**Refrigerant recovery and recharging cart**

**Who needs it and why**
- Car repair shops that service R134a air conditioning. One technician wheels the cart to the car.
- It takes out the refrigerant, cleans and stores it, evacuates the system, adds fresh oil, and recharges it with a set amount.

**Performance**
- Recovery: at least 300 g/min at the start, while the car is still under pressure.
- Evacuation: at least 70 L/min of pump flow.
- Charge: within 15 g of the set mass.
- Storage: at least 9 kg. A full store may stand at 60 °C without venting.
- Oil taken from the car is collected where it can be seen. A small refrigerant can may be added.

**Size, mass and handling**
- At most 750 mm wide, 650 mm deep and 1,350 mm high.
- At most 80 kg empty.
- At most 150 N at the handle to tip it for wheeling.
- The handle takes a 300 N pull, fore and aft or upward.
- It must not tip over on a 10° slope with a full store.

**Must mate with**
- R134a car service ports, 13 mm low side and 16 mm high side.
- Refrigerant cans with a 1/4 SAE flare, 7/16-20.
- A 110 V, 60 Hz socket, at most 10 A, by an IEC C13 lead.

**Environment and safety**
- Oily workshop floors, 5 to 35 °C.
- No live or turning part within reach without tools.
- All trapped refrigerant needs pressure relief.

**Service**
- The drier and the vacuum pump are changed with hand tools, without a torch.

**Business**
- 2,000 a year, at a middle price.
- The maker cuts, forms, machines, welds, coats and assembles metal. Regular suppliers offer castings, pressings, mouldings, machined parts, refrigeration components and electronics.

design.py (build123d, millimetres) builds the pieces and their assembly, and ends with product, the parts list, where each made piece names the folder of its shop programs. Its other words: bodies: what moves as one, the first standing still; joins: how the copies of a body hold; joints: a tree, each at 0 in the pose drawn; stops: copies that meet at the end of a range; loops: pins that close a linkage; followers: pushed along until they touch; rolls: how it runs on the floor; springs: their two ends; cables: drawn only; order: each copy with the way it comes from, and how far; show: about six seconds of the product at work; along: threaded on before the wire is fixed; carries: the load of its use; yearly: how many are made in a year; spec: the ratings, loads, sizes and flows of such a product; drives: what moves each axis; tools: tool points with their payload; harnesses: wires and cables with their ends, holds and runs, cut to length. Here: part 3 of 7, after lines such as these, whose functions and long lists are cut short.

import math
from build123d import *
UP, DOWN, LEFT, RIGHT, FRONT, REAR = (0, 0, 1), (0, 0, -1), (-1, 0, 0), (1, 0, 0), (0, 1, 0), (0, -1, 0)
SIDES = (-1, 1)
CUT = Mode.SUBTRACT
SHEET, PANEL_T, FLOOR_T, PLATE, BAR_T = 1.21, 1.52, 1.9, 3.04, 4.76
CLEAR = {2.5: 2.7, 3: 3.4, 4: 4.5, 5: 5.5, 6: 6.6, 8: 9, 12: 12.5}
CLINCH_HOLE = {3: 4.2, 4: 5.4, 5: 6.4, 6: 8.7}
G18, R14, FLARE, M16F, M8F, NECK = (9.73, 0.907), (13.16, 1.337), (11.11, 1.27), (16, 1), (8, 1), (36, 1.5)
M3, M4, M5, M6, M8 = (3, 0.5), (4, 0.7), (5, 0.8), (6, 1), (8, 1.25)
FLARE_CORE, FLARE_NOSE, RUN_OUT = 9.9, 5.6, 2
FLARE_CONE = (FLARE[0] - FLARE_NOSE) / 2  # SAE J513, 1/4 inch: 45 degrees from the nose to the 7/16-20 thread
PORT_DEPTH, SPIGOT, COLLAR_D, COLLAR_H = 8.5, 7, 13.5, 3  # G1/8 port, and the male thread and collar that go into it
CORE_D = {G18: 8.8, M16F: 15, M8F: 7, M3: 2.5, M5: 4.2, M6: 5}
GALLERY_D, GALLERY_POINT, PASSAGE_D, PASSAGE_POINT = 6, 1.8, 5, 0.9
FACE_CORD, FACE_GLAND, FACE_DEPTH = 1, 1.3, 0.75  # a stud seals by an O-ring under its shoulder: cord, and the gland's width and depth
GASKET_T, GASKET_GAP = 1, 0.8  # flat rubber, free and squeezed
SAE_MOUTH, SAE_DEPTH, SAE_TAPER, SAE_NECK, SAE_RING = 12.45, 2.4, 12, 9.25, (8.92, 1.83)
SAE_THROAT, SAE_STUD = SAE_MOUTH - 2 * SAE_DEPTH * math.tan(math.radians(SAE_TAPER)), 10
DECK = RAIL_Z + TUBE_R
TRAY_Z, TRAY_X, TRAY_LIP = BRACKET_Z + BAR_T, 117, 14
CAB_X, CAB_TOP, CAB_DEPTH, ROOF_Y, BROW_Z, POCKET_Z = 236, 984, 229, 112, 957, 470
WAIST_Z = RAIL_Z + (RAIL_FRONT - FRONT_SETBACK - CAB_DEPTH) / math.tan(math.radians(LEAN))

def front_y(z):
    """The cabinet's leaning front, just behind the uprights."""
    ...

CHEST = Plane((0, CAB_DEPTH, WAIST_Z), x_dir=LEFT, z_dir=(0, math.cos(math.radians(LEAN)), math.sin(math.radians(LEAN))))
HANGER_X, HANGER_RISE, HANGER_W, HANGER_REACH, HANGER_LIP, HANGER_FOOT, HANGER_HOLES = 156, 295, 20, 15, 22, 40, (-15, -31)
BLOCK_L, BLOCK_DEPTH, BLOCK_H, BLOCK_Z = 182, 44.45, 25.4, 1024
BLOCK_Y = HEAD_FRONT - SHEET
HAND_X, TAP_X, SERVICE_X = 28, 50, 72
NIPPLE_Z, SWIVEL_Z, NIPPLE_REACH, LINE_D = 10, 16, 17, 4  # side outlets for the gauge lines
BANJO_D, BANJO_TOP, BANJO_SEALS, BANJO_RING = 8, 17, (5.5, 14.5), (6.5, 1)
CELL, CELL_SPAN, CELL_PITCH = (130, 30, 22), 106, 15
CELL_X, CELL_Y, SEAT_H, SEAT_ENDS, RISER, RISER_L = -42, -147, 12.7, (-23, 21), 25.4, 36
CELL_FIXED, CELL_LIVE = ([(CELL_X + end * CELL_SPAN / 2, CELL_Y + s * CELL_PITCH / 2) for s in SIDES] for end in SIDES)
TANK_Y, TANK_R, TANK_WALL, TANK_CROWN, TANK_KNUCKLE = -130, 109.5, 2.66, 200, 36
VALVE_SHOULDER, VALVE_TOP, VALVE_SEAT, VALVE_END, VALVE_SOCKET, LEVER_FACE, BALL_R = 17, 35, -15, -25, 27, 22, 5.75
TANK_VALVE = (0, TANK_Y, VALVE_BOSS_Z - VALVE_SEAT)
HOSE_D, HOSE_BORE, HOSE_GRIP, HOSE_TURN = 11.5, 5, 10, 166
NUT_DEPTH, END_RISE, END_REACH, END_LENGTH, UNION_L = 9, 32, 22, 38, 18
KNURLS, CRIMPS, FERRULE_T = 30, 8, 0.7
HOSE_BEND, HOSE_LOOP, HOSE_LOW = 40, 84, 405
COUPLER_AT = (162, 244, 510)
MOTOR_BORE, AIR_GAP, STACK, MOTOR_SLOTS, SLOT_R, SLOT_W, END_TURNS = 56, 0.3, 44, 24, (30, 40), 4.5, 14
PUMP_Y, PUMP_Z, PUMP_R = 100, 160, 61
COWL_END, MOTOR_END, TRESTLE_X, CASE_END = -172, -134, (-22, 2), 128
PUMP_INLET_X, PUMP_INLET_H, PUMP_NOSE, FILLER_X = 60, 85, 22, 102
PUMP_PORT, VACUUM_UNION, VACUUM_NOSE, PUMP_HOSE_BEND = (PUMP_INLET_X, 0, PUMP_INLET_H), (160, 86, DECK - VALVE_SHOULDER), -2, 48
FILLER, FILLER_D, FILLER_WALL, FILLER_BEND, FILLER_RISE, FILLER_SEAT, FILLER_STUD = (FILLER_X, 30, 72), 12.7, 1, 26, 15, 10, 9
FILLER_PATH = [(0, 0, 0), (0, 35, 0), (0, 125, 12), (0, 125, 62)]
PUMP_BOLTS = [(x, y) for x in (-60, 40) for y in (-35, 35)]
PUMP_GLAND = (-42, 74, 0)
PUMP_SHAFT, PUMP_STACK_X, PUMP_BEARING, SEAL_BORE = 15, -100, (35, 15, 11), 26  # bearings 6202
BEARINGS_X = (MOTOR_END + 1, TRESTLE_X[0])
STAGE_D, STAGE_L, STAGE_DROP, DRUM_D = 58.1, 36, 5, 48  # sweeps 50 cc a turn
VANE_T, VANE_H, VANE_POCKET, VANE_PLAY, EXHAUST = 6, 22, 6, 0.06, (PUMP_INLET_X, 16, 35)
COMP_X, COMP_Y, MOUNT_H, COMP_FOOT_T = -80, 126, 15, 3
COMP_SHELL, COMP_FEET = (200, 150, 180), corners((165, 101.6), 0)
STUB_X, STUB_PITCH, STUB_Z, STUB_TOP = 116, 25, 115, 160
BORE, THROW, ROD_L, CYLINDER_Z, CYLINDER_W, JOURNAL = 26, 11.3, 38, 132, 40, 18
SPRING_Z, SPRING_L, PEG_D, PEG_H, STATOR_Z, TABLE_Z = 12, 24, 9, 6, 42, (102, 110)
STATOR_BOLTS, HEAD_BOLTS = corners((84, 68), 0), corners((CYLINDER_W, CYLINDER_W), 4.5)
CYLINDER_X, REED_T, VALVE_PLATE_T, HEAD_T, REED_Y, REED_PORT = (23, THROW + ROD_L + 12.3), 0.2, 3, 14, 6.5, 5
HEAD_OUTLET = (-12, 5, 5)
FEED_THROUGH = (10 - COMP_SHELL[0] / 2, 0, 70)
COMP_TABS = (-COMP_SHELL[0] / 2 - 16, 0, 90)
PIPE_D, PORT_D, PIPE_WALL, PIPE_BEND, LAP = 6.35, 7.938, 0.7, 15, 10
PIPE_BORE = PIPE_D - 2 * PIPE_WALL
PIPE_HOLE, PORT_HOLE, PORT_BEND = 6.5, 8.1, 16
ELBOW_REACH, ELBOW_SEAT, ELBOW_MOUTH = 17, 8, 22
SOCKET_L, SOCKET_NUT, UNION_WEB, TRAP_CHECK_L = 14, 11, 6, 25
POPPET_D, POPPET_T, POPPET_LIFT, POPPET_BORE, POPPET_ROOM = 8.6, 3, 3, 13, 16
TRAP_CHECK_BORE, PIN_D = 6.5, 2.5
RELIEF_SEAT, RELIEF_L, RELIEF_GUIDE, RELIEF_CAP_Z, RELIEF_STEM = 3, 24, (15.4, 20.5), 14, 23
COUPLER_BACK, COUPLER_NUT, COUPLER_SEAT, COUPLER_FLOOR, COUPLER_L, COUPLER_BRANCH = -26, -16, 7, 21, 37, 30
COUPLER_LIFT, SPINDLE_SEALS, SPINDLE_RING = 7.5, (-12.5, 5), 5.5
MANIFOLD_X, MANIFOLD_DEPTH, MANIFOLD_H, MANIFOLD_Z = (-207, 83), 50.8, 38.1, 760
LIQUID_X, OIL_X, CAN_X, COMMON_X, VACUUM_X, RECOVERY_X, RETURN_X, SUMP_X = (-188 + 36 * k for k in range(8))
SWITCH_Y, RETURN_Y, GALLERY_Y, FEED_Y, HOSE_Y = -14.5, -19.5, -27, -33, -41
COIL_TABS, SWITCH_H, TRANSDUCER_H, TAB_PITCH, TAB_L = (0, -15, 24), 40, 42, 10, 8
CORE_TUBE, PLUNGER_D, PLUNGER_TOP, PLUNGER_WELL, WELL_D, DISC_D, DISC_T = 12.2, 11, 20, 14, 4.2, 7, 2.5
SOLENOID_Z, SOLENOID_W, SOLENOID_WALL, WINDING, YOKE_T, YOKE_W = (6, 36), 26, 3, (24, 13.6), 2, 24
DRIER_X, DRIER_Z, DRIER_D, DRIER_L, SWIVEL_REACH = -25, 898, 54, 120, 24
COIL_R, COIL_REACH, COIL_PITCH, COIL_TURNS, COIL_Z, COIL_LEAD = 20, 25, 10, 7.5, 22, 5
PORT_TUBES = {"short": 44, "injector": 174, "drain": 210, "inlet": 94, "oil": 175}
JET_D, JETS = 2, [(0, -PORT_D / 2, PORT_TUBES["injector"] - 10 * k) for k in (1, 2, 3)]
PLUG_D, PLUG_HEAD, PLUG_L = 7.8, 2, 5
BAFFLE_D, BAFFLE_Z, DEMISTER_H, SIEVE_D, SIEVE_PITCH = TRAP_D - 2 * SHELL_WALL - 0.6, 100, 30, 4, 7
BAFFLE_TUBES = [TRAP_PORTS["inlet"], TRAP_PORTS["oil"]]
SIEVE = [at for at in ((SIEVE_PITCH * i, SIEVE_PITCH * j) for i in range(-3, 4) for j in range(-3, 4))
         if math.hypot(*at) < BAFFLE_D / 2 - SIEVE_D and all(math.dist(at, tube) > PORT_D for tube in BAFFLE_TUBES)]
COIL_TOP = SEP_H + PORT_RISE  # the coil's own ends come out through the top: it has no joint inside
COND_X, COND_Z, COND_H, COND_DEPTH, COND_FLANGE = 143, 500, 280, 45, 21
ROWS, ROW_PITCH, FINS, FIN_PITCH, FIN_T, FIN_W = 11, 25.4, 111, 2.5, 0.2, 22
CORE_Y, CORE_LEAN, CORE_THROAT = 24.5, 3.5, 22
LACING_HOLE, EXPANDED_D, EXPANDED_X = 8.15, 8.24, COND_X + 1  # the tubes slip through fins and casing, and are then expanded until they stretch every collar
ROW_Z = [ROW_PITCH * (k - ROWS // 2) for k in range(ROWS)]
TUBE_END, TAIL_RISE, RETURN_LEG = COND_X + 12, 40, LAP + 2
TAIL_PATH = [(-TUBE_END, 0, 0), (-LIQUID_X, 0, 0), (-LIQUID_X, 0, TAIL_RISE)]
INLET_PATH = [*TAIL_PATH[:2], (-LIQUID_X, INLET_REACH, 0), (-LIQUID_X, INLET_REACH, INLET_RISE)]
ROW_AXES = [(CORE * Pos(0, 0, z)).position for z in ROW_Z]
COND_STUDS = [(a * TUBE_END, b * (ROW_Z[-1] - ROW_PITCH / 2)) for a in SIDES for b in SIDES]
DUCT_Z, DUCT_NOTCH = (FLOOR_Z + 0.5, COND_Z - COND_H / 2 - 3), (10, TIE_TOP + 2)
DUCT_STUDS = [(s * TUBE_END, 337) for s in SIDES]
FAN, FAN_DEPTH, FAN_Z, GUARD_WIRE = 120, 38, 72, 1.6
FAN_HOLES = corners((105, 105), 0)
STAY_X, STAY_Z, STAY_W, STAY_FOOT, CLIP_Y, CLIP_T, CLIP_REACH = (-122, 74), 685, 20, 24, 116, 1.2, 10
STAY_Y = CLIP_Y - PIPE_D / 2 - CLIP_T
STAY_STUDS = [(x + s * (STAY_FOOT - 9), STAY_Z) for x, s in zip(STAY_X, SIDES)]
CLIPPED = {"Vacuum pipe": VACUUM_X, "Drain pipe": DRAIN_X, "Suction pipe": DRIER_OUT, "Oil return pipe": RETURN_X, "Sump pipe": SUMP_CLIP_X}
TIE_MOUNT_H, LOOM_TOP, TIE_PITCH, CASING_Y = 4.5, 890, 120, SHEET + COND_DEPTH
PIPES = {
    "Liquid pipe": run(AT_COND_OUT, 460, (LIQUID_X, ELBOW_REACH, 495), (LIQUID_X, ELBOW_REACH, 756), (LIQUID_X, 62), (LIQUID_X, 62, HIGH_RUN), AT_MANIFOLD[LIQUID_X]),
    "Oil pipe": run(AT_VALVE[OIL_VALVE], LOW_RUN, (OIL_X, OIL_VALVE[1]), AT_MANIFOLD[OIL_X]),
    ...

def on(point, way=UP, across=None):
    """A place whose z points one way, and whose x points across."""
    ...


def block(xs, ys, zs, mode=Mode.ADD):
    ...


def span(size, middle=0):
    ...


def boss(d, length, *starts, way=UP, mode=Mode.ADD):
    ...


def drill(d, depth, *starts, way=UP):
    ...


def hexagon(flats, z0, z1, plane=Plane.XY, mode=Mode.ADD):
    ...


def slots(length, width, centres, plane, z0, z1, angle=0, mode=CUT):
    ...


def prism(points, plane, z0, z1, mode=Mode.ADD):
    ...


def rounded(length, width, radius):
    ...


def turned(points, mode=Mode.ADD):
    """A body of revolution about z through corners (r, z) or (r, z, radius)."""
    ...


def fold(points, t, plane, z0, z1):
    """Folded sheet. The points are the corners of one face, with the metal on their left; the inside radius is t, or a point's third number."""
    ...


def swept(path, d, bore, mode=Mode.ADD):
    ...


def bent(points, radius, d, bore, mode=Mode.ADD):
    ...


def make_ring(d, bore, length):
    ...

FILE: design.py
def make_port_tube(length):
    return make_ring(PORT_D, PORT_D - 2 * PIPE_WALL, length)


def make_port_stub():
    return make_port_tube(PORT_TUBES["short"])


def make_drain_tube():
    return make_port_tube(PORT_TUBES["drain"])


def make_oil_trap_inlet():
    return make_port_tube(PORT_TUBES["inlet"])


def make_oil_pickup():
    return make_port_tube(PORT_TUBES["oil"])


def make_injector():
    """Sprays what is recovered onto the warm coil."""
    length = PORT_TUBES["injector"]
    with BuildPart() as tube:
        boss(PORT_D, length)
        drill(PORT_D - 2 * PIPE_WALL, length)
        drill(JET_D, PORT_D, *JETS, way=FRONT)
    return tube.part


def make_injector_plug():
    """Shuts the injector's end, so that all leaves by the jets."""
    r = PIPE_D / 2
    with BuildPart() as plug:
        turned([(0, PLUG_L), (r - 0.5, PLUG_L), (r, PLUG_L - 0.5), (r, 0), (PLUG_D / 2, 0), (PLUG_D / 2, -PLUG_HEAD), (0, -PLUG_HEAD)])
    return plug.part


def make_sieve(height):
    with BuildPart() as sieve:
        boss(BAFFLE_D, height)
        for d, places in ((PORT_HOLE, BAFFLE_TUBES), (SIEVE_D, SIEVE)):
            drill(d, height, *((x, y, 0) for x, y in places))
    return sieve.part


def make_baffle():
    return make_sieve(SHEET)


def make_demister():
    """Oil mist gathers on it and drips back."""
    return make_sieve(DEMISTER_H)


def make_separator_coil():
    turns = Edge.make_helix(COIL_PITCH, COIL_PITCH * COIL_TURNS, COIL_R, (0, 0, COIL_Z))
    wound = turns.trim(0.005, 0.995)
    with BuildLine() as path:
        add(wound)
        for end, way in ((0, -1), (1, 1)):
            x, _, z = turns @ end
            Spline(wound @ end, (x, -COIL_LEAD, z), tangents=(wound % end * way, REAR))
            FilletPolyline((x, -COIL_LEAD, z), (x, -COIL_REACH, z), (x, -COIL_REACH, COIL_TOP), radius=PIPE_BEND)
    with BuildPart() as coil:
        swept(path.wire(), PIPE_D, PIPE_BORE)
    return coil.part


def make_condenser_casing():
    x, edge, lip = COND_X, COND_X + COND_FLANGE, COND_H / 2 + 2 * SHEET
    with BuildPart() as casing:
        fold([(edge, SHEET), (x, SHEET), (x, COND_DEPTH), (-x, COND_DEPTH), (-x, SHEET), (-edge, SHEET)], SHEET, Plane.XY, *span(COND_H))
        fold([(CORE_THROAT, -lip), (COND_DEPTH, -lip), (COND_DEPTH, lip), (2, lip)], SHEET, Plane.YZ, *span(2 * (x - 2 * SHEET)))
        drill(EXPANDED_D, 2 * x, *(axis - (x, SHEET, COND_Z) for axis in ROW_AXES), way=RIGHT)
        drill(6.6, SHEET, *((u, 0, z) for u, z in COND_STUDS), way=FRONT)  # over the flanges of the weld studs
        drill(FAN - 4, SHEET, (0, COND_DEPTH, FAN_Z), way=REAR)
        drill(CLINCH_HOLE[4], SHEET, *((u, COND_DEPTH, FAN_Z + z) for u, z in FAN_HOLES), way=REAR)
    return casing.part


def make_air_duct():
    """Leads air from the slots in the floor up behind the coil."""
    x, edge, foot = COND_X, COND_X + COND_FLANGE, 2 * SHEET
    with BuildPart() as duct:
        fold([(edge, foot), (x, foot), (x, CASING_Y), (-x, CASING_Y), (-x, foot), (-edge, foot)], SHEET, Plane.XY, *DUCT_Z)
        block(span(2 * edge), (0, DUCT_NOTCH[0]), (DECK, DUCT_NOTCH[1]), CUT)  # over the rear tie
        drill(CLEAR[6], foot, *((u, 0, z) for u, z in DUCT_STUDS), way=FRONT)  # over the flanges of the weld studs
    return duct.part


def make_fin_pack():
    height, length = ROWS * ROW_PITCH, (FINS - 1) * FIN_PITCH + FIN_T
    tubes = [(0, z, 0) for z in ROW_Z]
    with BuildPart() as pack:
        for s in SIDES:  # the fins' flanges, each reaching the next
            block(span(FIN_W), (s * height / 2, s * (height / 2 - FIN_T)), (0, length))
        with Locations(*((0, 0, FIN_T / 2 + FIN_PITCH * k) for k in range(FINS))):
            Box(FIN_W, height, FIN_T)
        boss(LACING_HOLE + 2 * FIN_T, length, *tubes)  # their drawn collars likewise
        drill(LACING_HOLE, length, *tubes)
    return pack.part


def expanded(*middles, way=RIGHT):
    """The stretch of a tube that is swelled by water pressure into the fins and the casing."""
    starts = [Vector(middle) - Vector(way) * EXPANDED_X for middle in middles]
    boss(EXPANDED_D, 2 * EXPANDED_X, *starts, way=way)
    drill(math.sqrt(EXPANDED_D**2 - 4 * PIPE_WALL * (PORT_D - PIPE_WALL)), 2 * EXPANDED_X, *starts, way=way)


def make_u_tube(d, leg):
    r = ROW_PITCH / 2
    with BuildLine() as path:
        Line((0, 0, -r), (leg, 0, -r))
        ThreePointArc((leg, 0, -r), (leg + r, 0, 0), (leg, 0, r))
        Line((leg, 0, r), (0, 0, r))
    with BuildPart() as tube:
        swept(path.wire(), d, d - 2 * PIPE_WALL)
    return tube.part


def make_hairpin():
    blank = make_u_tube(PORT_D, 2 * TUBE_END)
    with BuildPart() as tube:
        add(blank)
        expanded(*((TUBE_END, 0, s * ROW_PITCH / 2) for s in SIDES))
    return tube.part


def make_return_bend():
    return make_u_tube(PIPE_D, RETURN_LEG)


def make_condenser_tube():
    blank = make_port_tube(2 * TUBE_END)
    with BuildPart() as tube:
        add(blank)
        expanded((0, 0, TUBE_END), way=UP)
    return tube.part


def make_end_tube(path, laced=True):
    with BuildPart() as tube:
        bent(path, PORT_BEND, PORT_D, PORT_D - 2 * PIPE_WALL)
        if laced:
            expanded((0, 0, 0))
    return tube.part


def make_condenser_tail():
    return make_end_tube(TAIL_PATH)


def make_condenser_inlet():
    return make_end_tube(INLET_PATH)


def make_filler_pipe():
    with BuildPart() as pipe:
        bent(FILLER_PATH, FILLER_BEND, FILLER_D, FILLER_D - 2 * FILLER_WALL)
    return pipe.part


def pipe_path(name):
    """A pipe's corners, from the floor of its first socket."""
    return [Vector(point) - Vector(PIPES[name][0]) for point in PIPES[name]]


def make_pipe(name):
    with BuildPart() as pipe:
        bent(pipe_path(name), PIPE_BEND, PIPE_D, PIPE_BORE)
    return pipe.part

def make_pipe_rail():
    (left, right), foot = STAY_X, SHEET + FLOOR_T
    with BuildPart() as rail:
        fold([(right + STAY_FOOT, foot), (right, foot), (right, STAY_Y), (left, STAY_Y), (left, foot), (left - STAY_FOOT, foot)], FLOOR_T, Plane.XY, *span(STAY_W))
        drill(CLEAR[6], foot, *((x, 0, 0) for x, _ in STAY_STUDS), way=FRONT)  # over the flanges of the weld studs
        drill(CLINCH_HOLE[4], FLOOR_T, *((x - CLIP_REACH, STAY_Y, 0) for x in CLIPPED.values()), way=REAR)
    return rail.part


# ---------------------------------------------------------------- Bought units


def tabs(place, count, width, pitch=TAB_PITCH):
    """A row of blade terminals along a place's x, standing along its z."""
    with Locations(place), GridLocations(pitch, 0, count, 1):
        Box(0.8, width, TAB_L, align=(Align.CENTER, Align.CENTER, Align.MIN))


def make_spring(d, wire, length, coils):
    """A compression spring at its fitted length; one more coil is ground flat, half at each end."""
    with BuildLine() as path:
        coil = Helix(length / (coils + 1), length, (d - wire) / 2)
    with BuildPart() as spring:
        with BuildSketch(Plane(coil @ 0, z_dir=coil % 0)) as section:
            Circle(wire / 2)
        sweep(section.sketch, path.wire(), is_frenet=True)
        block(span(2 * d), span(2 * d), (0, length), Mode.INTERSECT)
    return spring.part


def flare_nose(tip):
    """The corners (r, z) of a male flare that points away from z = 0, from its thread to its tip."""
    return [(FLARE[0] / 2, tip - math.copysign(FLARE_CONE, tip)), (FLARE_NOSE / 2, tip)]


def sae_stud(shoulder):
    """The corners (r, z) of an SAE J1926 stud, 7/16-20, from its tip up to its shoulder."""
    r, neck, tip = FLARE[0] / 2, SAE_NECK / 2, shoulder - SAE_STUD
    return [(0, tip), (neck, tip), (r, tip + r - neck), (r, shoulder - SAE_DEPTH - 0.5), (neck, shoulder - SAE_DEPTH), (neck, shoulder)]


def poppet_room(seat, way=UP):
    """The chamber behind a poppet's seat. A slot in its floor leads the flow under the spring."""
    drill(POPPET_BORE, POPPET_ROOM, (0, 0, seat), way=way)
    slots(POPPET_BORE - 0.5, 4.5, [(0, 0)], Plane((0, 0, seat), RIGHT, way), POPPET_ROOM, POPPET_ROOM + 3)


def make_poppet(stem=0):
    """Three wings guide it."""
    with BuildPart() as poppet:
        with PolarLocations(0, 3):
            Box(POPPET_BORE / 2 - 0.1, 1.2, POPPET_T, align=(Align.MIN, Align.CENTER, Align.MIN))
        boss(POPPET_D, POPPET_T)
        boss(4, POPPET_ROOM / 2)
        if stem:
            boss(PIN_D, stem)
    return poppet.part


def winding_slots(mode):
    inner, outer = SLOT_R
    with PolarLocations(inner, MOTOR_SLOTS):
        Box(outer - inner, SLOT_W, STACK, align=(Align.MIN, Align.CENTER, Align.MIN), mode=mode)


def make_winding(lead):
    inner, outer = SLOT_R[0] - 0.5, SLOT_R[1] + 2
    with BuildPart() as winding:
        winding_slots(Mode.ADD)
        for face, crest in ((0, -END_TURNS), (STACK, STACK + END_TURNS)):
            turned([(inner, face), (outer, face), (outer, crest, 5), (inner, crest, 5)])
        bent(lead, 6, 5, 0)
    return winding.part


def make_pump_cowl():
    length = MOTOR_END - COWL_END
    with BuildPart() as cowl:
        turned([(0, length), (PUMP_R, length, 10), (PUMP_R, 0), (PUMP_R - 2, 0), (PUMP_R - 2, length - 2, 8), (0, length - 2)])
        grille = [(7 * i, 22 * j + 11) for i in range(-6, 7) for j in range(-2, 2) if math.hypot(7 * i, abs(22 * j + 11) + 9) < 49]
        face = Plane.XY.rotated((0, 0, 25))
        slots(19, 3.5, grille, face, length - 2, length, 90)
        for size, at in ((11, (-32, -27)), (6, (-28, -35))):  # cross slots beside the grille
            slots(size, 4, [at], face, length - 2, length)
        with Locations((0, 0, 4.5)), PolarLocations(PUMP_R, 3, 35):  # screw heads
            Cylinder(3.5, 3.6, rotation=(0, 90, 0))
    return cowl.part


def make_pump_motor():
    length = TRESTLE_X[0] - MOTOR_END
    with BuildPart() as motor:
        with BuildSketch():
            Circle(PUMP_R - 8)
            with PolarLocations(PUMP_R - 5, 36, 5):
                Rectangle(10, 2.4)
        extrude(amount=length)
        boss(2 * (PUMP_R - 2), 4, way=DOWN)  # end shield under the cowl
        gland = PUMP_GLAND[0] - MOTOR_END
        block((PUMP_R - 14, PUMP_GLAND[1] + 13), span(48), (16, gland - 16))  # box for the terminals and capacitor
        hexagon(15, gland - 16, gland, Plane((PUMP_GLAND[1], 0, 0)))  # cable gland
        turned([(22, 4), (PUMP_R - 12, 4), (PUMP_R - 12, length), (0, length), (0, 12), (22, 12)], CUT)
        drill(PUMP_BEARING[0], length, (0, 0, BEARINGS_X[0] - MOTOR_END))
        drill(SEAL_BORE, length, (0, 0, -4))
    return motor.part


def make_pump_stator():
    with BuildPart() as core:
        boss(2 * (PUMP_R - 12), STACK)
        drill(MOTOR_BORE, STACK)
        winding_slots(CUT)
    return core.part


def make_pump_winding():
    return make_winding([(36, 0, STACK + 5), (36, 0, STACK + 22), (PUMP_R - 12.1, 0, STACK + 22)])


def make_pump_trestle():
    foot = TRAY_Z - PUMP_Z
    with BuildPart() as trestle:
        prism([(-62, -62, 6), (62, -62, 6), (62, 84, 3), (-62, 84, 3)], Plane.YZ, *TRESTLE_X)
        prism([(-50, foot), (50, foot), (48, -62, 3), (-48, -62, 3)], Plane.YZ, -76, 56)
        for d, depth in ((PUMP_BEARING[0], PUMP_BEARING[2]), (SEAL_BORE, 30)):
            drill(d, depth, (TRESTLE_X[0], 0, 0), way=RIGHT)
        drill(M6[0], 14, *((x, y, foot) for x, y in PUMP_BOLTS))
    return trestle.part


def make_pump_oil_case():
    start = TRESTLE_X[1]
    with BuildPart() as flare:
        turned([(0, 0), (FLARE[0] / 2, 0), *flare_nose(PUMP_NOSE), (0, PUMP_NOSE)])
    with BuildPart() as case:
        prism([(-62, -58, 6), (62, -58, 6), (62, 84, 4), (-62, 84, 4)], Plane.YZ, start, start + 7)
        prism([(-54, -54, 12), (54, -54, 12), (54, 72, 12), (-54, 72, 12)], Plane.YZ, start, CASE_END)
        with Locations(*(((start + CASE_END) / 2, 0, z) for z in range(-36, 57, 13))):  # ribs
            Box(CASE_END - start - 14, 118, 3)
        prism([(-50, -50, 8), (50, -50, 8), (50, 68, 8), (-50, 68, 8)], Plane.YZ, start + 7, CASE_END - 4, CUT)
        boss(80, PUMP_INLET_X + STAGE_L / 2 + 8 - start, (start, 0, -STAGE_DROP), way=RIGHT)  # the stage stands in the oil
        block(span(STAGE_L, PUMP_INLET_X), span(20, EXHAUST[1]), (20, EXHAUST[2]))
        boss(16, 52, (PUMP_INLET_X, 0, 30))
        block(*(span(17, at) for at in PUMP_PORT))  # inlet, 1/4 SAE
        with Locations(on(PUMP_PORT, REAR)):
            add(flare.part)
        boss(28, 24, (FILLER_X, 0, 72))  # exhaust cap
        boss(20, FILLER_STUD, FILLER, way=DOWN)
        drill(R14[0], FILLER_STUD, FILLER, way=DOWN)  # filler port, Rc1/4
        boss(28, 4, (CASE_END, 0, 5), way=RIGHT)  # sight glass
        hexagon(13, CASE_END, CASE_END + 7, Plane.YZ.shift_origin((0, 0, -40)))  # drain plug
        drill(PUMP_SHAFT + VANE_PLAY, PUMP_INLET_X, (start, 0, 0), way=RIGHT)
        drill(STAGE_D, STAGE_L, (PUMP_INLET_X - STAGE_L / 2, 0, -STAGE_DROP), way=RIGHT)
        bent([(PUMP_INLET_X, y, z) for y, z in ((-PUMP_NOSE, PUMP_INLET_H), (0, PUMP_INLET_H), (0, 31), (-EXHAUST[1], 26), (-EXHAUST[1], 14))], 4, PIPE_BORE, 0, CUT)
        drill(6, 22, EXHAUST, way=DOWN)
        drill(12, 26, (FILLER_X, 0, 66))
        drill(4, 28, (FILLER_X, -14, 88), way=FRONT)
    return case.part


def make_filler_elbow():
    with BuildPart() as elbow:
        boss(R14[0], FILLER_STUD + FILLER_RISE, (0, 0, -FILLER_STUD))
        block(span(17), span(17), span(17, FILLER_RISE))
        boss(16, 12, (0, 0, FILLER_RISE), way=RIGHT)
        hexagon(20, 12, 26, Plane.YZ.shift_origin((0, 0, FILLER_RISE)))
        drill(FILLER_D, 26, (FILLER_SEAT, 0, FILLER_RISE), way=RIGHT)
        drill(9, FILLER_SEAT, (0, 0, FILLER_RISE), way=RIGHT)
        drill(8, FILLER_STUD + FILLER_RISE + 5, (0, 0, -FILLER_STUD))
    return elbow.part


def make_filler_cap():
    r = FILLER_D / 2 - 0.15
    with BuildPart() as cap:
        turned([(0, 1.5), (r + 1.5, 1.5, 1.5), (r + 1.5, -14), (r, -14), (r, 0), (0, 0)])
    return cap.part


def make_pump_rotor():
    drum = span(STAGE_L - VANE_PLAY, PUMP_INLET_X)
    with BuildPart() as rotor:
        boss(PUMP_SHAFT, PUMP_INLET_X - COWL_END - 10, (0, 0, COWL_END + 10))
        boss(MOTOR_BORE - 2 * AIR_GAP, STACK, (0, 0, PUMP_STACK_X))
        boss(PUMP_SHAFT + 4, BEARINGS_X[1] - BEARINGS_X[0] - PUMP_BEARING[2], (0, 0, BEARINGS_X[1]), way=DOWN)
        boss(DRUM_D, STAGE_L - VANE_PLAY, (0, 0, drum[0]))
        block(span(VANE_T + VANE_PLAY), span(DRUM_D), drum, CUT)
        boss(96, 2, (0, 0, COWL_END + 27))
        with Locations((0, 0, COWL_END + 20)), PolarLocations(28, 9):  # cooling fan
            Box(44, 2, 18)
    return rotor.part


def make_shaft_seal():
    """15 x 26 x 7, with its lip toward the oil."""
    r, shaft = SEAL_BORE / 2 + 0.1, PUMP_SHAFT / 2
    with BuildPart() as seal:
        turned([(r, -7), (r, 0), (r - 1.5, 0), (r - 1.5, -5.5), (shaft + 2, -5.5), (shaft + 1.5, -1.5), (shaft - 0.3, -2), (shaft + 0.5, -7)])
    return seal.part


def make_pump_vane():
    with BuildPart() as vane:
        slots(2 * VANE_H, VANE_T, [(0, -VANE_H)], Plane.YZ, *span(STAGE_L - VANE_PLAY), 90, Mode.ADD)
        split(bisect_by=Plane.XY.offset(-VANE_H))
        drill(4.2, VANE_POCKET, (0, 0, -VANE_H))
    return vane.part


def make_exhaust_reed():
    with BuildPart() as reed:
        slots(22, 10, [(-6, 0)], Plane.XY, 0, REED_T, mode=Mode.ADD)
        boss(6, 2.5, (-12, 0, 0))  # its screw
    return reed.part


def make_compressor_shell():
    length, width, height = COMP_SHELL
    bodies = []
    for wall in (0, 3):
        with BuildPart() as body:
            slots(length - 2 * wall, width - 2 * wall, [(0, 0)], Plane.XY, COMP_FOOT_T + wall, COMP_FOOT_T + height - wall, mode=Mode.ADD)
            fillet(body.edges().group_by(Axis.Z)[-1], 55 - wall)
            fillet(body.edges().group_by(Axis.Z)[0], 42 - wall)
        bodies.append(body.part)
    stubs = [[(85, k * STUB_PITCH, STUB_Z), (STUB_X, k * STUB_PITCH, STUB_Z), (STUB_X, k * STUB_PITCH, STUB_TOP)] for k in (-1, 0, 1)]
    with BuildPart() as shell:
        add(bodies[0])
        slots(length + 4, width + 4, [(0, 0)], Plane.XY, 92, 104, mode=Mode.ADD)  # girth weld
        prism(rounded(189, 126, 12), Plane.XY, 0, COMP_FOOT_T)
        block((-length / 2 - 28, -length / 2 + 15), span(64), (48, COMP_TABS[2]))  # start relay and overload
        tabs(on(COMP_TABS, UP, FRONT), 3, 6.3)
        for stub in stubs:
            bent(stub, 12, PORT_D, 0)
            bent(stub, 12, PORT_D - 2 * PIPE_WALL, 0, CUT)
        add(bodies[1], mode=CUT)
        seats = [(x, y, SPRING_Z) for x, y in STATOR_BOLTS]
        boss(16, 6.5, *seats, way=DOWN)
        boss(PEG_D, PEG_H, *seats)
        boss(20, 9, FEED_THROUGH, way=LEFT)
        drill(CLEAR[6], COMP_FOOT_T, *((x, y, 0) for x, y in COMP_FEET))
    return shell.part


def make_compressor_stator():
    with BuildPart() as core:
        prism(rounded(104, 92, 12), Plane.XY, 0, STACK)
        drill(MOTOR_BORE, STACK)
        drill(CLEAR[5], STACK, *((x, y, 0) for x, y in STATOR_BOLTS))
        winding_slots(CUT)
    return core.part


def make_compressor_winding():
    x, _, z = FEED_THROUGH
    return make_winding([(-36, 0, STACK + 5), (-70, 0, STACK + 5), (-70, 0, z - STATOR_Z), (x, 0, z - STATOR_Z)])


def make_stator_bolt():
    """Its head stands in a suspension spring."""
    head = STATOR_Z - SPRING_Z - SPRING_L
    with BuildPart() as bolt:
        hexagon(13, -head, 0)
        boss(PEG_D, head + PEG_H, way=DOWN)
        boss(M5[0], STACK + 12)
    return bolt.part


def make_compressor_block():
    under, top = TABLE_Z
    legs = [(x, y, STATOR_Z + STACK) for x, y in STATOR_BOLTS]
    with BuildPart() as body:
        prism(rounded(100, 84, 8), Plane.XY, under, top)
        boss(14, under - STATOR_Z - STACK, *legs)
        boss(28, 44, (0, 0, top), way=DOWN)  # main bearing
        block(CYLINDER_X, span(CYLINDER_W), (under, CYLINDER_Z + CYLINDER_W / 2))
        drill(JOURNAL + 0.06, top)
        drill(BORE, CYLINDER_X[1], (0, 0, CYLINDER_Z), way=RIGHT)
        drill(M5[0], 14, *legs)
        drill(M4[0], 10, *((CYLINDER_X[1], y, CYLINDER_Z + z) for y, z in HEAD_BOLTS), way=LEFT)
    return body.part


def head_blank(t):
    prism(rounded(CYLINDER_W, CYLINDER_W, 2), Plane.XY, 0, t)
    drill(CLEAR[4], t, *((x, y, 0) for x, y in HEAD_BOLTS))


def make_valve_plate():
    with BuildPart() as plate:
        head_blank(VALVE_PLATE_T)
        drill(REED_PORT, VALVE_PLATE_T, *((s * REED_Y, 0, 0) for s in SIDES))
    return plate.part


def make_valve_reed():
    """Its tongue lies on one port of the valve plate, and it leaves the other free."""
    with BuildPart() as reed:
        head_blank(REED_T)
        drill(REED_PORT, REED_T, (-REED_Y, 0, 0))
        with BuildSketch():
            with Locations((REED_Y, -7)):
                SlotOverall(23, 9, rotation=90)
                SlotOverall(21, 7, rotation=90, mode=CUT)
                Rectangle(10, 12, align=(Align.CENTER, Align.MIN), mode=Mode.INTERSECT)
        extrude(amount=REED_T, mode=CUT)
    return reed.part


def make_cylinder_head():
    """Gas from the shell enters by the muffler on the +x side; the chamber on the -x side discharges."""
    side = CYLINDER_W / 2
    with BuildPart() as head:
        head_blank(HEAD_T)
        block((side, side + 18), (-24, 10), (0, HEAD_T))
        block((side + 2, side + 16), (-22, 8), (2, HEAD_T - 2), CUT)
        for s in SIDES:
            block((s, -s * HEAD_OUTLET[0]), span(BORE), (0, HEAD_T - 3), CUT)
        drill(6, side, (REED_Y, 0, 6), way=RIGHT)
        drill(6, 3, (side + 8, STUB_Z - CYLINDER_Z, HEAD_T), way=DOWN)
        drill(PIPE_D, side, HEAD_OUTLET, way=LEFT)
    return head.part


def make_shock_loop():
    """Leads the hot gas to its stub, and lets the works float on their springs."""
    y, rise, depth = HEAD_OUTLET
    x, z = CYLINDER_X[1] + 2 * REED_T + VALVE_PLATE_T + depth, CYLINDER_Z + rise
    with BuildPart() as loop:
        bent([(x, y, z), (x, -34, z), (-45, -34, z), (-45, -STUB_PITCH, STUB_Z), (COMP_SHELL[0] / 2, -STUB_PITCH, STUB_Z)], 10, PIPE_D, PIPE_BORE)
    return loop.part


def make_compressor_crank():
    r, thrust = JOURNAL / 2, TABLE_Z[1]
    with BuildPart() as crank:
        turned([(0, SPRING_Z), (4, SPRING_Z), (r, STATOR_Z - 10), (r, thrust), (0, thrust)])  # the cone lifts oil from the sump
        prism([(-17, -13, 8), (THROW + 8, -8, 7), (THROW + 8, 8, 7), (-17, 13, 8)], Plane.XY, thrust, thrust + 8)  # web and counterweight
        boss(14, CYLINDER_Z + 5 - thrust, (THROW, 0, thrust))
        drill(5, thrust + 8)
    return crank.part


def make_compressor_rotor():
    with BuildPart() as rotor:
        boss(MOTOR_BORE - 2 * AIR_GAP, STACK)
        drill(JOURNAL, STACK)
        drill(30, STACK / 2, (0, 0, STACK), way=DOWN)
    return rotor.part


def make_compressor_rod():
    with BuildPart() as rod:
        block((0, ROD_L), span(6), span(8))
        for x, outside, bore in ((0, 21, 14.06), (ROD_L, 12, 7.06)):
            boss(outside, 8, (x, 0, -4))
            drill(bore, 8, (x, 0, -4))
    return rod.part


def make_compressor_piston():
    with BuildPart() as piston:
        boss(BORE - 0.06, 20, (-8, 0, 0), way=RIGHT)
        block((-8, 8), span(18), span(8.2), CUT)
        boss(7, 10, (0, 0, -5))
    return piston.part


def make_rubber_mount():
    with BuildPart() as mount:
        boss(20, MOUNT_H)
        boss(M6[0], MOUNT_H + 20, (0, 0, -10))
    return mount.part


def make_fan_frame():
    with BuildPart() as frame:
        prism(rounded(FAN, FAN, 6), Plane.XY, 0, FAN_DEPTH)
        drill(FAN - 4, FAN_DEPTH)
        boss(54, 4, (0, 0, FAN_DEPTH), way=DOWN)
        boss(40, 28, (0, 0, FAN_DEPTH), way=DOWN)
        with Locations((0, 0, FAN_DEPTH - 2)), PolarLocations(42, 4, 45):
            Box(36, 5, 4)
        drill(CLEAR[4], FAN_DEPTH, *((x, y, 0) for x, y in FAN_HOLES))
    return frame.part


def make_fan_guard():
    r, reach = GUARD_WIRE / 2, math.hypot(*FAN_HOLES[0]) - 3
    with BuildPart() as guard:
        boss(8, GUARD_WIRE, *((x, y, 0) for x, y in FAN_HOLES))
        with Locations((0, 0, r)), PolarLocations(reach / 2 + 5, 4, 45):
            Box(reach - 10, GUARD_WIRE, GUARD_WIRE)
        with Locations((0, 0, 2.5 * r)):
            for k in range(7):
                Torus(12 + 7.5 * k, r)
        drill(CLEAR[4], GUARD_WIRE, *((x, y, 0) for x, y in FAN_HOLES))
    return guard.part


def make_fan_rotor():
    with BuildPart() as rotor:
        boss(52, 29, (0, 0, 4))
        with Locations((0, 0, 18)), PolarLocations(38, 5, 36):
            Box(32, 34, 1.5, rotation=(40, 0, 0))
        drill(40.1, 24, (0, 0, 9.9))
    return rotor.part


def make_load_cell():
    with BuildPart() as cell:
        block(span(CELL[0]), span(CELL[1]), (0, CELL[2]))
        drill(18, CELL[1], *((s * 17, -CELL[1] / 2, CELL[2] / 2) for s in SIDES), way=FRONT)
        block(span(34), span(CELL[1]), span(9, CELL[2] / 2), CUT)
        for d, holes in ((CLEAR[6], CELL_FIXED), (M6[0], CELL_LIVE)):
            drill(d, CELL[2], *((x - CELL_X, y - CELL_Y, 0) for x, y in holes))
    return cell.part


def make_ball_valve(socket):
    """Flow along z, stem along x. With a socket for 1/4 inch tube above, it has a 1/4 SAE flare below; the tank's has the flare above and an O-ring stud below."""
    r = FLARE[0] / 2
    top = [(r, VALVE_TOP - 1), (r - 1, VALVE_TOP)] if socket else flare_nose(VALVE_TOP)
    foot = [(0, VALVE_END), *flare_nose(VALVE_END)[::-1]] if socket else [*sae_stud(VALVE_SEAT), (r, VALVE_SEAT)]
    with BuildPart() as body:
        turned([*foot, (r, -10), (7, -10), (8, -5), (8, 5), (7, 10), (r, 10), *top, (0, VALVE_TOP)])
        hexagon(14, VALVE_SEAT, -10)
        hexagon(15, 10, VALVE_SHOULDER)
        boss(11, 12, way=RIGHT)
        Sphere(BALL_R + 0.05, mode=CUT)  # seat of the ball
        drill(6.06, 12, way=RIGHT)
        drill(PIPE_BORE, VALVE_TOP - VALVE_END, (0, 0, VALVE_END))
        if socket:
            drill(PIPE_D, VALVE_TOP, (0, 0, VALVE_SOCKET))
    return body.part


def make_valve_lever():
    """Stem along z; the lever and the ball's bore lie along x."""
    with BuildPart() as lever:
        Sphere(BALL_R)
        boss(6, 13)
        boss(14, LEVER_FACE - 13.05, (0, 0, 12.05))
        slots(32, 12, [(9, 0)], Plane.XY, LEVER_FACE - 5, LEVER_FACE - 1, mode=Mode.ADD)
        drill(PIPE_BORE, 2 * BALL_R + 1, (-BALL_R - 0.5, 0, 0), way=RIGHT)
        drill(6, 4, (0, 0, LEVER_FACE - 1), way=DOWN)
    return lever.part


def make_lever_grip():
    with BuildPart() as grip:
        prism([(-5, -4.8, 4.5), (22, -4.8, 1.5), (22, 4.8, 1.5), (-5, 4.8, 4.5)], Plane.XY, LEVER_FACE - 1, LEVER_FACE + 1)
        fillet(grip.edges().group_by(Axis.Z)[-1], 0.8)
        boss(6.04, 3.5, (0, 0, LEVER_FACE - 1), way=DOWN)  # plugs the well of the lever's screw
    return grip.part


def make_vacuum_union():
    """Held in the floor like a ball valve, with a socket for 1/4 inch tube above and a 1/4 SAE flare below."""
    r = FLARE[0] / 2
    with BuildPart() as union:
        turned([(0, VACUUM_NOSE), *flare_nose(VACUUM_NOSE)[::-1], (r, VALVE_TOP - 1), (r - 1, VALVE_TOP), (0, VALVE_TOP)])
        hexagon(15, 10, VALVE_SHOULDER)
        drill(PIPE_BORE, VALVE_TOP, (0, 0, VACUUM_NOSE))
        drill(PIPE_D, VALVE_TOP, (0, 0, VALVE_SOCKET))
    return union.part


def ferrule_ends(d, length):
    """The nuts and sockets of a straight fitting: for a tube of diameter d below z = 0, and for a pipe above its body."""
    for tube, plane in ((d, Plane((0, 0, 0), RIGHT, DOWN)), (PIPE_D, Plane.XY.offset(length))):
        boss(FLARE[0], SOCKET_L, plane.origin, way=plane.z_dir)
        hexagon(14, SOCKET_L - SOCKET_NUT, SOCKET_L, plane)
        drill(tube, SOCKET_L, plane.origin, way=plane.z_dir)
    drill(PIPE_BORE, length)


def make_tube_union(d):
    with BuildPart() as union:
        hexagon(12, 0, UNION_WEB)
        ferrule_ends(d, UNION_WEB)
    return union.part


def make_trap_check():
    """Keeps coil and condenser, and the liquid in them, from emptying through the oil return."""
    with BuildPart() as valve:
        hexagon(17, 0, TRAP_CHECK_L)
        ferrule_ends(PORT_D, TRAP_CHECK_L)
        drill(TRAP_CHECK_BORE, RELIEF_SEAT)
        poppet_room(RELIEF_SEAT)
    return valve.part


def make_bulkhead_nut():
    with BuildPart() as nut:
        hexagon(16, 0, 4)
        drill(FLARE[0], 4)
    return nut.part


def make_ferrule_nut():
    with BuildPart() as nut:
        hexagon(14, 0, NUT_DEPTH + 5)
        drill(FLARE[0], NUT_DEPTH)
        drill(PIPE_D, NUT_DEPTH + 5)
    return nut.part


def make_flare_cap():
    with BuildPart() as cap:
        turned([(0, -1), (6.4, -1, 1.5), (6.4, 7), (FLARE[0] / 2, 7), (FLARE[0] / 2, FLARE_CONE), (FLARE_NOSE / 2, 0), (0, 0)])
    return cap.part


def make_relief_valve():
    guide, top, shoulder = RELIEF_GUIDE[0] / 2, RELIEF_GUIDE[1], RELIEF_CAP_Z - 0.5
    with BuildPart() as valve:
        turned([*sae_stud(0), (12.5, 0, 1), (12.5, 6, 2), (8.5, 7), (8.5, shoulder), (guide, shoulder), (guide, top), (0, top)])
        drill(PASSAGE_D, RELIEF_SEAT + SAE_STUD, (0, 0, -SAE_STUD))
        drill(POPPET_BORE, POPPET_ROOM, (0, 0, RELIEF_SEAT))
        drill(PIN_D + 0.2, top)
        drill(PASSAGE_D, 10, (0, 0, 10), way=FRONT)  # blows off toward the cabinet
    return valve.part


def make_relief_cap():
    """It is pressed onto the poppet's stem: a pull on it lets the air off the top of the tank."""
    guide, top = RELIEF_GUIDE
    with BuildPart() as cap:
        turned([(0, RELIEF_CAP_Z), (8.5, RELIEF_CAP_Z), (8.5, RELIEF_L, 1.5), (0, RELIEF_L)])
        hexagon(19, RELIEF_CAP_Z, RELIEF_L - 2)
        drill(guide + 0.3, top + 0.5)
        drill(PIN_D - 0.03, RELIEF_STEM)
    return cap.part


def swivel_nut():
    """The knurled nut of a hose end, 1/4 SAE."""
    turned([(FLARE[0] / 2, 0), (7, 0), (7.8, 1), (7.8, 12), (6.5, 13), (6.5, 18, 1.5), (0, 18), (0, NUT_DEPTH), (FLARE[0] / 2, NUT_DEPTH)])
    drill(FLARE_CORE, NUT_DEPTH + GASKET_GAP)
    with Locations((0, 0, 6.5)), PolarLocations(7.8, KNURLS):
        Box(0.6, 0.6, 13, rotation=(0, 0, 45), mode=CUT)


def ferrule(place):
    """The crimped sleeve of a hose end, from its mouth along a place's z."""
    with BuildSketch(place) as section:
        Circle(HOSE_D / 2 + FERRULE_T)
        with PolarLocations(HOSE_D / 2 + FERRULE_T, CRIMPS):
            Rectangle(FERRULE_T, 2, mode=CUT)
    extrude(section.sketch, HOSE_GRIP + 3)


def make_hose_elbow():
    way = [(0, 0, NUT_DEPTH + GASKET_GAP), (0, 0, END_RISE), (END_REACH, 0, END_RISE)]
    with BuildPart() as end:
        swivel_nut()
        bent(way, 7, PIPE_D, 0)
        ferrule(on((END_REACH, 0, END_RISE), LEFT))
        bent(way, 7, 4, 0, CUT)
        drill(HOSE_D, HOSE_GRIP, (END_REACH, 0, END_RISE), way=LEFT)
    return end.part


def make_hose_end():
    with BuildPart() as end:
        swivel_nut()
        boss(PIPE_D, 10, (0, 0, 17))
        ferrule(on((0, 0, END_LENGTH), DOWN))
        drill(4, END_LENGTH)
        drill(HOSE_D, HOSE_GRIP, (0, 0, END_LENGTH), way=DOWN)
    return end.part


TANK_ELBOW = Location((0, TANK_Y, TANK_VALVE[2] + VALVE_TOP - NUT_DEPTH), (0, 0, HOSE_TURN))
HOSE_START = Vector(LIQUID_X, HOSE_Y, MANIFOLD_Z - UNION_L + NUT_DEPTH - END_LENGTH + HOSE_GRIP)
SERVICE_Y = BLOCK_Y + UNION_L - NUT_DEPTH
PUMP_HOSE_END = on((PUMP_INLET_X, PUMP_Y - PUMP_NOSE + NUT_DEPTH, PUMP_Z + PUMP_INLET_H), REAR)
PUMP_ELBOW = Pos(VACUUM_UNION) * on((0, 0, VACUUM_NOSE + NUT_DEPTH), DOWN, REAR)


def make_tank_hose():
    mouth, end = ((TANK_ELBOW * Pos(x, 0, END_RISE)).position - HOSE_START for x in (END_REACH + 2, END_REACH - HOSE_GRIP))
    sag = [Vector(point) - HOSE_START for point in ((-182, -46, 627), (-165, -57, 594), (-133, -80, 573), (-98, -97, 572), (-58, -113, 578))]
    with BuildLine() as path:
        drop = Line((0, 0, 0), (0, 0, -50))
        Spline(drop @ 1, *sag, mouth, tangents=(DOWN, (end - mouth).normalized()))
        Line(mouth, end)
    with BuildPart() as hose:
        swept(path.wire(), HOSE_D, HOSE_BORE)
    return hose.part


def make_pump_hose():
    first, last = (PUMP_HOSE_END * Pos(0, 0, END_LENGTH - HOSE_GRIP)).position, (PUMP_ELBOW * Pos(END_REACH - HOSE_GRIP, 0, END_RISE)).position
    rear = first.Y - HOSE_GRIP - PUMP_HOSE_BEND - 5
    with BuildPart() as hose:
        bent([first, (first.X, rear, first.Z), (last.X, rear, last.Z), last], PUMP_HOSE_BEND, HOSE_D, HOSE_BORE)
    return hose.part


def make_service_hose(side):
    """Stowed down the front, through the pocket and over its hanger."""
    lift, top = HOSE_D / 2 + SHEET + 0.5, HANGER_RISE + HOSE_D / 2 + 1
    y, lying = SERVICE_Y + END_RISE, CAB_DEPTH + lift
    x_end, y_end, z_end = COUPLER_AT
    down, up, over = (HANGER_X + k * HOSE_LOOP / 2 for k in (-3, -1, 1))
    _, y_top, z_top = CHEST.from_local_coords((0, top, lift))
    _, y_side, z_side = CHEST.from_local_coords((0, top - HOSE_LOOP, lift))
    way = [(SERVICE_X, y, BLOCK_Z - END_REACH + HOSE_GRIP), (SERVICE_X, y, CAB_TOP), (SERVICE_X, front_y(BROW_Z) + 15, BROW_Z), (down, lying, WAIST_Z),
           (down, lying, HOSE_LOW), (up, lying, HOSE_LOW), (up, lying, WAIST_Z), (up, y_top, z_top), (over, y_top, z_top), (over, y_side, z_side),
           (x_end, y_end, WAIST_Z), (x_end, y_end, z_end + COUPLER_BRANCH - HOSE_GRIP)]
    with BuildPart() as hose:
        bent([(side * u, v, w - BLOCK_Z) for u, v, w in way], HOSE_BEND, HOSE_D, HOSE_BORE)
    return hose.part


def make_coupler(port):  # for an SAE J639 service port, 13 or 16 across
    """The hose enters along x."""
    with BuildPart() as coupler:
        turned([(0, COUPLER_BACK), (9, COUPLER_BACK, 1), (9, COUPLER_SEAT + 3), (12.5, COUPLER_SEAT + 4), (12.5, COUPLER_L, 1.5), (0, COUPLER_L)])
        boss(9, COUPLER_BRANCH, way=RIGHT)
        ferrule(on((COUPLER_BRANCH, 0, 0), LEFT))
        for d, depth in ((HOSE_D, HOSE_GRIP), (4, COUPLER_BRANCH)):
            drill(d, depth, (COUPLER_BRANCH, 0, 0), way=LEFT)
        drill(M8[0], COUPLER_L - COUPLER_BACK, (0, 0, COUPLER_BACK))
        drill(POPPET_BORE, COUPLER_FLOOR - COUPLER_SEAT - 2, (0, 0, COUPLER_SEAT))
        drill(port, COUPLER_L, (0, 0, COUPLER_FLOOR))
    return coupler.part


def make_coupler_spindle():
    """Screwed back, its front O-ring shuts the hose against pressure and vacuum alike. Screwed in, it opens the hose, and its pin the core of the car's port."""
    knob = COUPLER_BACK - COUPLER_LIFT
    with BuildPart() as spindle:
        turned([(0, knob), (13, knob, 1), (13, knob - 11, 2), (0, knob - 11)])
        with Locations((0, 0, knob)), PolarLocations(14.5, 8):  # flutes
            Cylinder(3, 24, mode=CUT)
        boss(M8[0], COUPLER_NUT - knob, (0, 0, knob))
        for d, tip in ((3.5, COUPLER_SEAT), (PIN_D, COUPLER_FLOOR)):
            boss(d, tip - knob, (0, 0, knob))
        boss(POPPET_D, 2, (0, 0, COUPLER_SEAT))
        for z, back in zip(SPINDLE_SEALS, (COUPLER_NUT, SPINDLE_SEALS[1] - 2)):
            land, root = M8[0] / 2 - 0.04, SPINDLE_RING / 2 + 0.05
            turned([(0, back), (land, back), (land, z - 1), (root, z - 1), (root, z + 1), (land, z + 1), (land, z + 2), (0, z + 2)])
    return spindle.part


def stud_gland():
    """The groove for the O-ring in the shoulder of a G1/8 stud."""
    r = G18[0] / 2
    turned([(r, 0), (r + FACE_GLAND, 0), (r + FACE_GLAND, FACE_DEPTH), (r, FACE_DEPTH)], CUT)


def make_flare_union():  # G1/8 to 1/4 SAE
    with BuildPart() as union:
        turned([(0, -SPIGOT), (G18[0] / 2, -SPIGOT), (G18[0] / 2, 0), (FLARE[0] / 2, 0), *flare_nose(UNION_L), (0, UNION_L)])
        hexagon(14, 0, 6)
        stud_gland()
        drill(PIPE_BORE, SPIGOT + UNION_L, (0, 0, -SPIGOT))
    return union.part


def elbow_head(reach, start):
    """The body of a ferrule elbow at z = reach, with its tube socket along x, bored down to z = start."""
    block(span(12), span(12), span(12, reach))
    boss(10, 12, (0, 0, reach), way=RIGHT)
    hexagon(12, 12, ELBOW_MOUTH, Plane.YZ.shift_origin((0, 0, reach)))
    drill(PIPE_D, ELBOW_MOUTH, (ELBOW_SEAT, 0, reach), way=RIGHT)
    drill(4.5, ELBOW_SEAT, (0, 0, reach), way=RIGHT)
    drill(5, reach + 3 - start, (0, 0, start))


def make_port_elbow():
    with BuildPart() as elbow:
        boss(G18[0], SPIGOT, way=DOWN)
        boss(COLLAR_D, COLLAR_H)
        hexagon(14, COLLAR_H, 8)  # the body swivels on its stud
        boss(11, ELBOW_REACH - 6)
        stud_gland()
        elbow_head(ELBOW_REACH, -SPIGOT)
    return elbow.part

def make_swivel_elbow():
    with BuildPart() as elbow:
        hexagon(16, 0, 14)
        boss(9, SWIVEL_REACH)
        elbow_head(SWIVEL_REACH, 0)
        turned([(0, 0), (FLARE[0] / 2, 0), *flare_nose(NUT_DEPTH), (0, NUT_DEPTH)], CUT)
    return elbow.part


def make_port_plug():
    with BuildPart() as plug:
        boss(G18[0], SPIGOT, way=DOWN)
        boss(COLLAR_D, COLLAR_H)
        stud_gland()
        hexagon(5, -2, COLLAR_H, mode=CUT)
    return plug.part


def make_port_unit(d, height):
    """A switch or sensor on a G1/8 stud"""
    with BuildPart() as unit:
        turned([(0, -SPIGOT), (G18[0] / 2, -SPIGOT), (G18[0] / 2, 6), (d / 2, 6), (d / 2, height, 1), (0, height)])
        hexagon(14, 0, 6)
        stud_gland()
        drill(3, 12, (0, 0, -SPIGOT))
    return unit.part


def make_line_relief():
    """Eases the liquid that is locked in a hose or pipe between shut valves."""
    with BuildPart() as valve:
        turned([(0, -SPIGOT), (G18[0] / 2, -SPIGOT), (G18[0] / 2, 0), (8, 0), (8, RELIEF_L, 1), (0, RELIEF_L)])
        hexagon(17, 0, 8)
        stud_gland()
        drill(PASSAGE_D, SPIGOT + RELIEF_L, (0, 0, -SPIGOT))
        poppet_room(RELIEF_SEAT)
    return valve.part


def make_pressure_switch():
    body = make_port_unit(22, SWITCH_H)
    with BuildPart() as switch:
        add(body)
        tabs(Pos(0, 0, SWITCH_H), 2, 4.8)
    return switch.part


def line_outlet(z):
    """A side outlet for a gauge line."""
    boss(6, NIPPLE_REACH, (0, 0, z), way=FRONT)
    hexagon(8, 9, NIPPLE_REACH, Plane((0, 0, z), RIGHT, FRONT))
    drill(2, NIPPLE_REACH, (0, 0, z), way=FRONT)


def make_gauge_nipple():
    """The ring of a banjo: it turns freely on its bolt when that is tight."""
    with BuildPart() as nipple:
        boss(COLLAR_D, BANJO_TOP - COLLAR_H, (0, 0, COLLAR_H))
        line_outlet(NIPPLE_Z)
        drill(BANJO_D + 0.06, BANJO_TOP)
        drill(BANJO_D + 2.5, 3, (0, 0, NIPPLE_Z - 1.5))
    return nipple.part


def make_banjo_bolt():
    r, root = BANJO_D / 2, BANJO_RING[0] / 2
    with BuildPart() as bolt:
        boss(G18[0], SPIGOT, way=DOWN)
        boss(COLLAR_D, COLLAR_H)
        boss(BANJO_D, BANJO_TOP + 1)
        hexagon(12, BANJO_TOP + 0.1, BANJO_TOP + 4)
        stud_gland()
        for low, high in (span(1.4, z) for z in BANJO_SEALS):
            turned([(root, low), (r, low), (r, high), (root, high)], CUT)
        drill(3, SPIGOT + NIPPLE_Z + 1.5, (0, 0, -SPIGOT))
        drill(2, BANJO_D, (0, -r, NIPPLE_Z), way=FRONT)
    return bolt.part


def make_gauge_elbow():
    with BuildPart() as elbow:
        hexagon(14, 0, SPIGOT + 3)  # the nut turns on the body
        boss(9, SWIVEL_Z + 4)
        line_outlet(SWIVEL_Z)
        for d, depth in ((G18[0], SPIGOT), (CORE_D[G18], SPIGOT + GASKET_GAP), (3, SWIVEL_Z + 1.5)):
            drill(d, depth)
    return elbow.part


def make_solenoid():
    """The moulded coil, which slips over the stem."""
    low, high = SOLENOID_Z
    winding = make_solenoid_winding()
    with BuildPart() as coil:
        prism(rounded(SOLENOID_W, 30, 5), Plane.XY, low + YOKE_T, high - YOKE_T)
        tabs(on(COIL_TABS, REAR, RIGHT), 2, 4.8)
        drill(CORE_TUBE + 0.1, high)
        add(winding, mode=CUT)
    return coil.part


def make_solenoid_yoke():
    """The iron frame that leads the flux round the coil: 590 ampere-turns, with the winding hot, pull 15 N across the plunger's lift."""
    low, high = SOLENOID_Z
    with BuildPart() as yoke:
        block(span(SOLENOID_W + 2 * YOKE_T), span(YOKE_W), SOLENOID_Z)
        fillet(yoke.edges().filter_by(Axis.Y), YOKE_T)
        block(span(SOLENOID_W), span(YOKE_W), (low + YOKE_T, high - YOKE_T), CUT)
        drill(CORE_TUBE + 0.1, high)
    return yoke.part


def make_solenoid_winding():
    (low, high), (_, y, z) = SOLENOID_Z, COIL_TABS
    with BuildPart() as winding:
        boss(WINDING[0], high - low - 2 * SOLENOID_WALL, (0, 0, low + SOLENOID_WALL))
        boss(1, -y, *((s * (TAB_PITCH / 2 - 0.7), y, z) for s in SIDES), way=FRONT)  # its ends, welded to the blades
        drill(WINDING[1], high)
    return winding.part
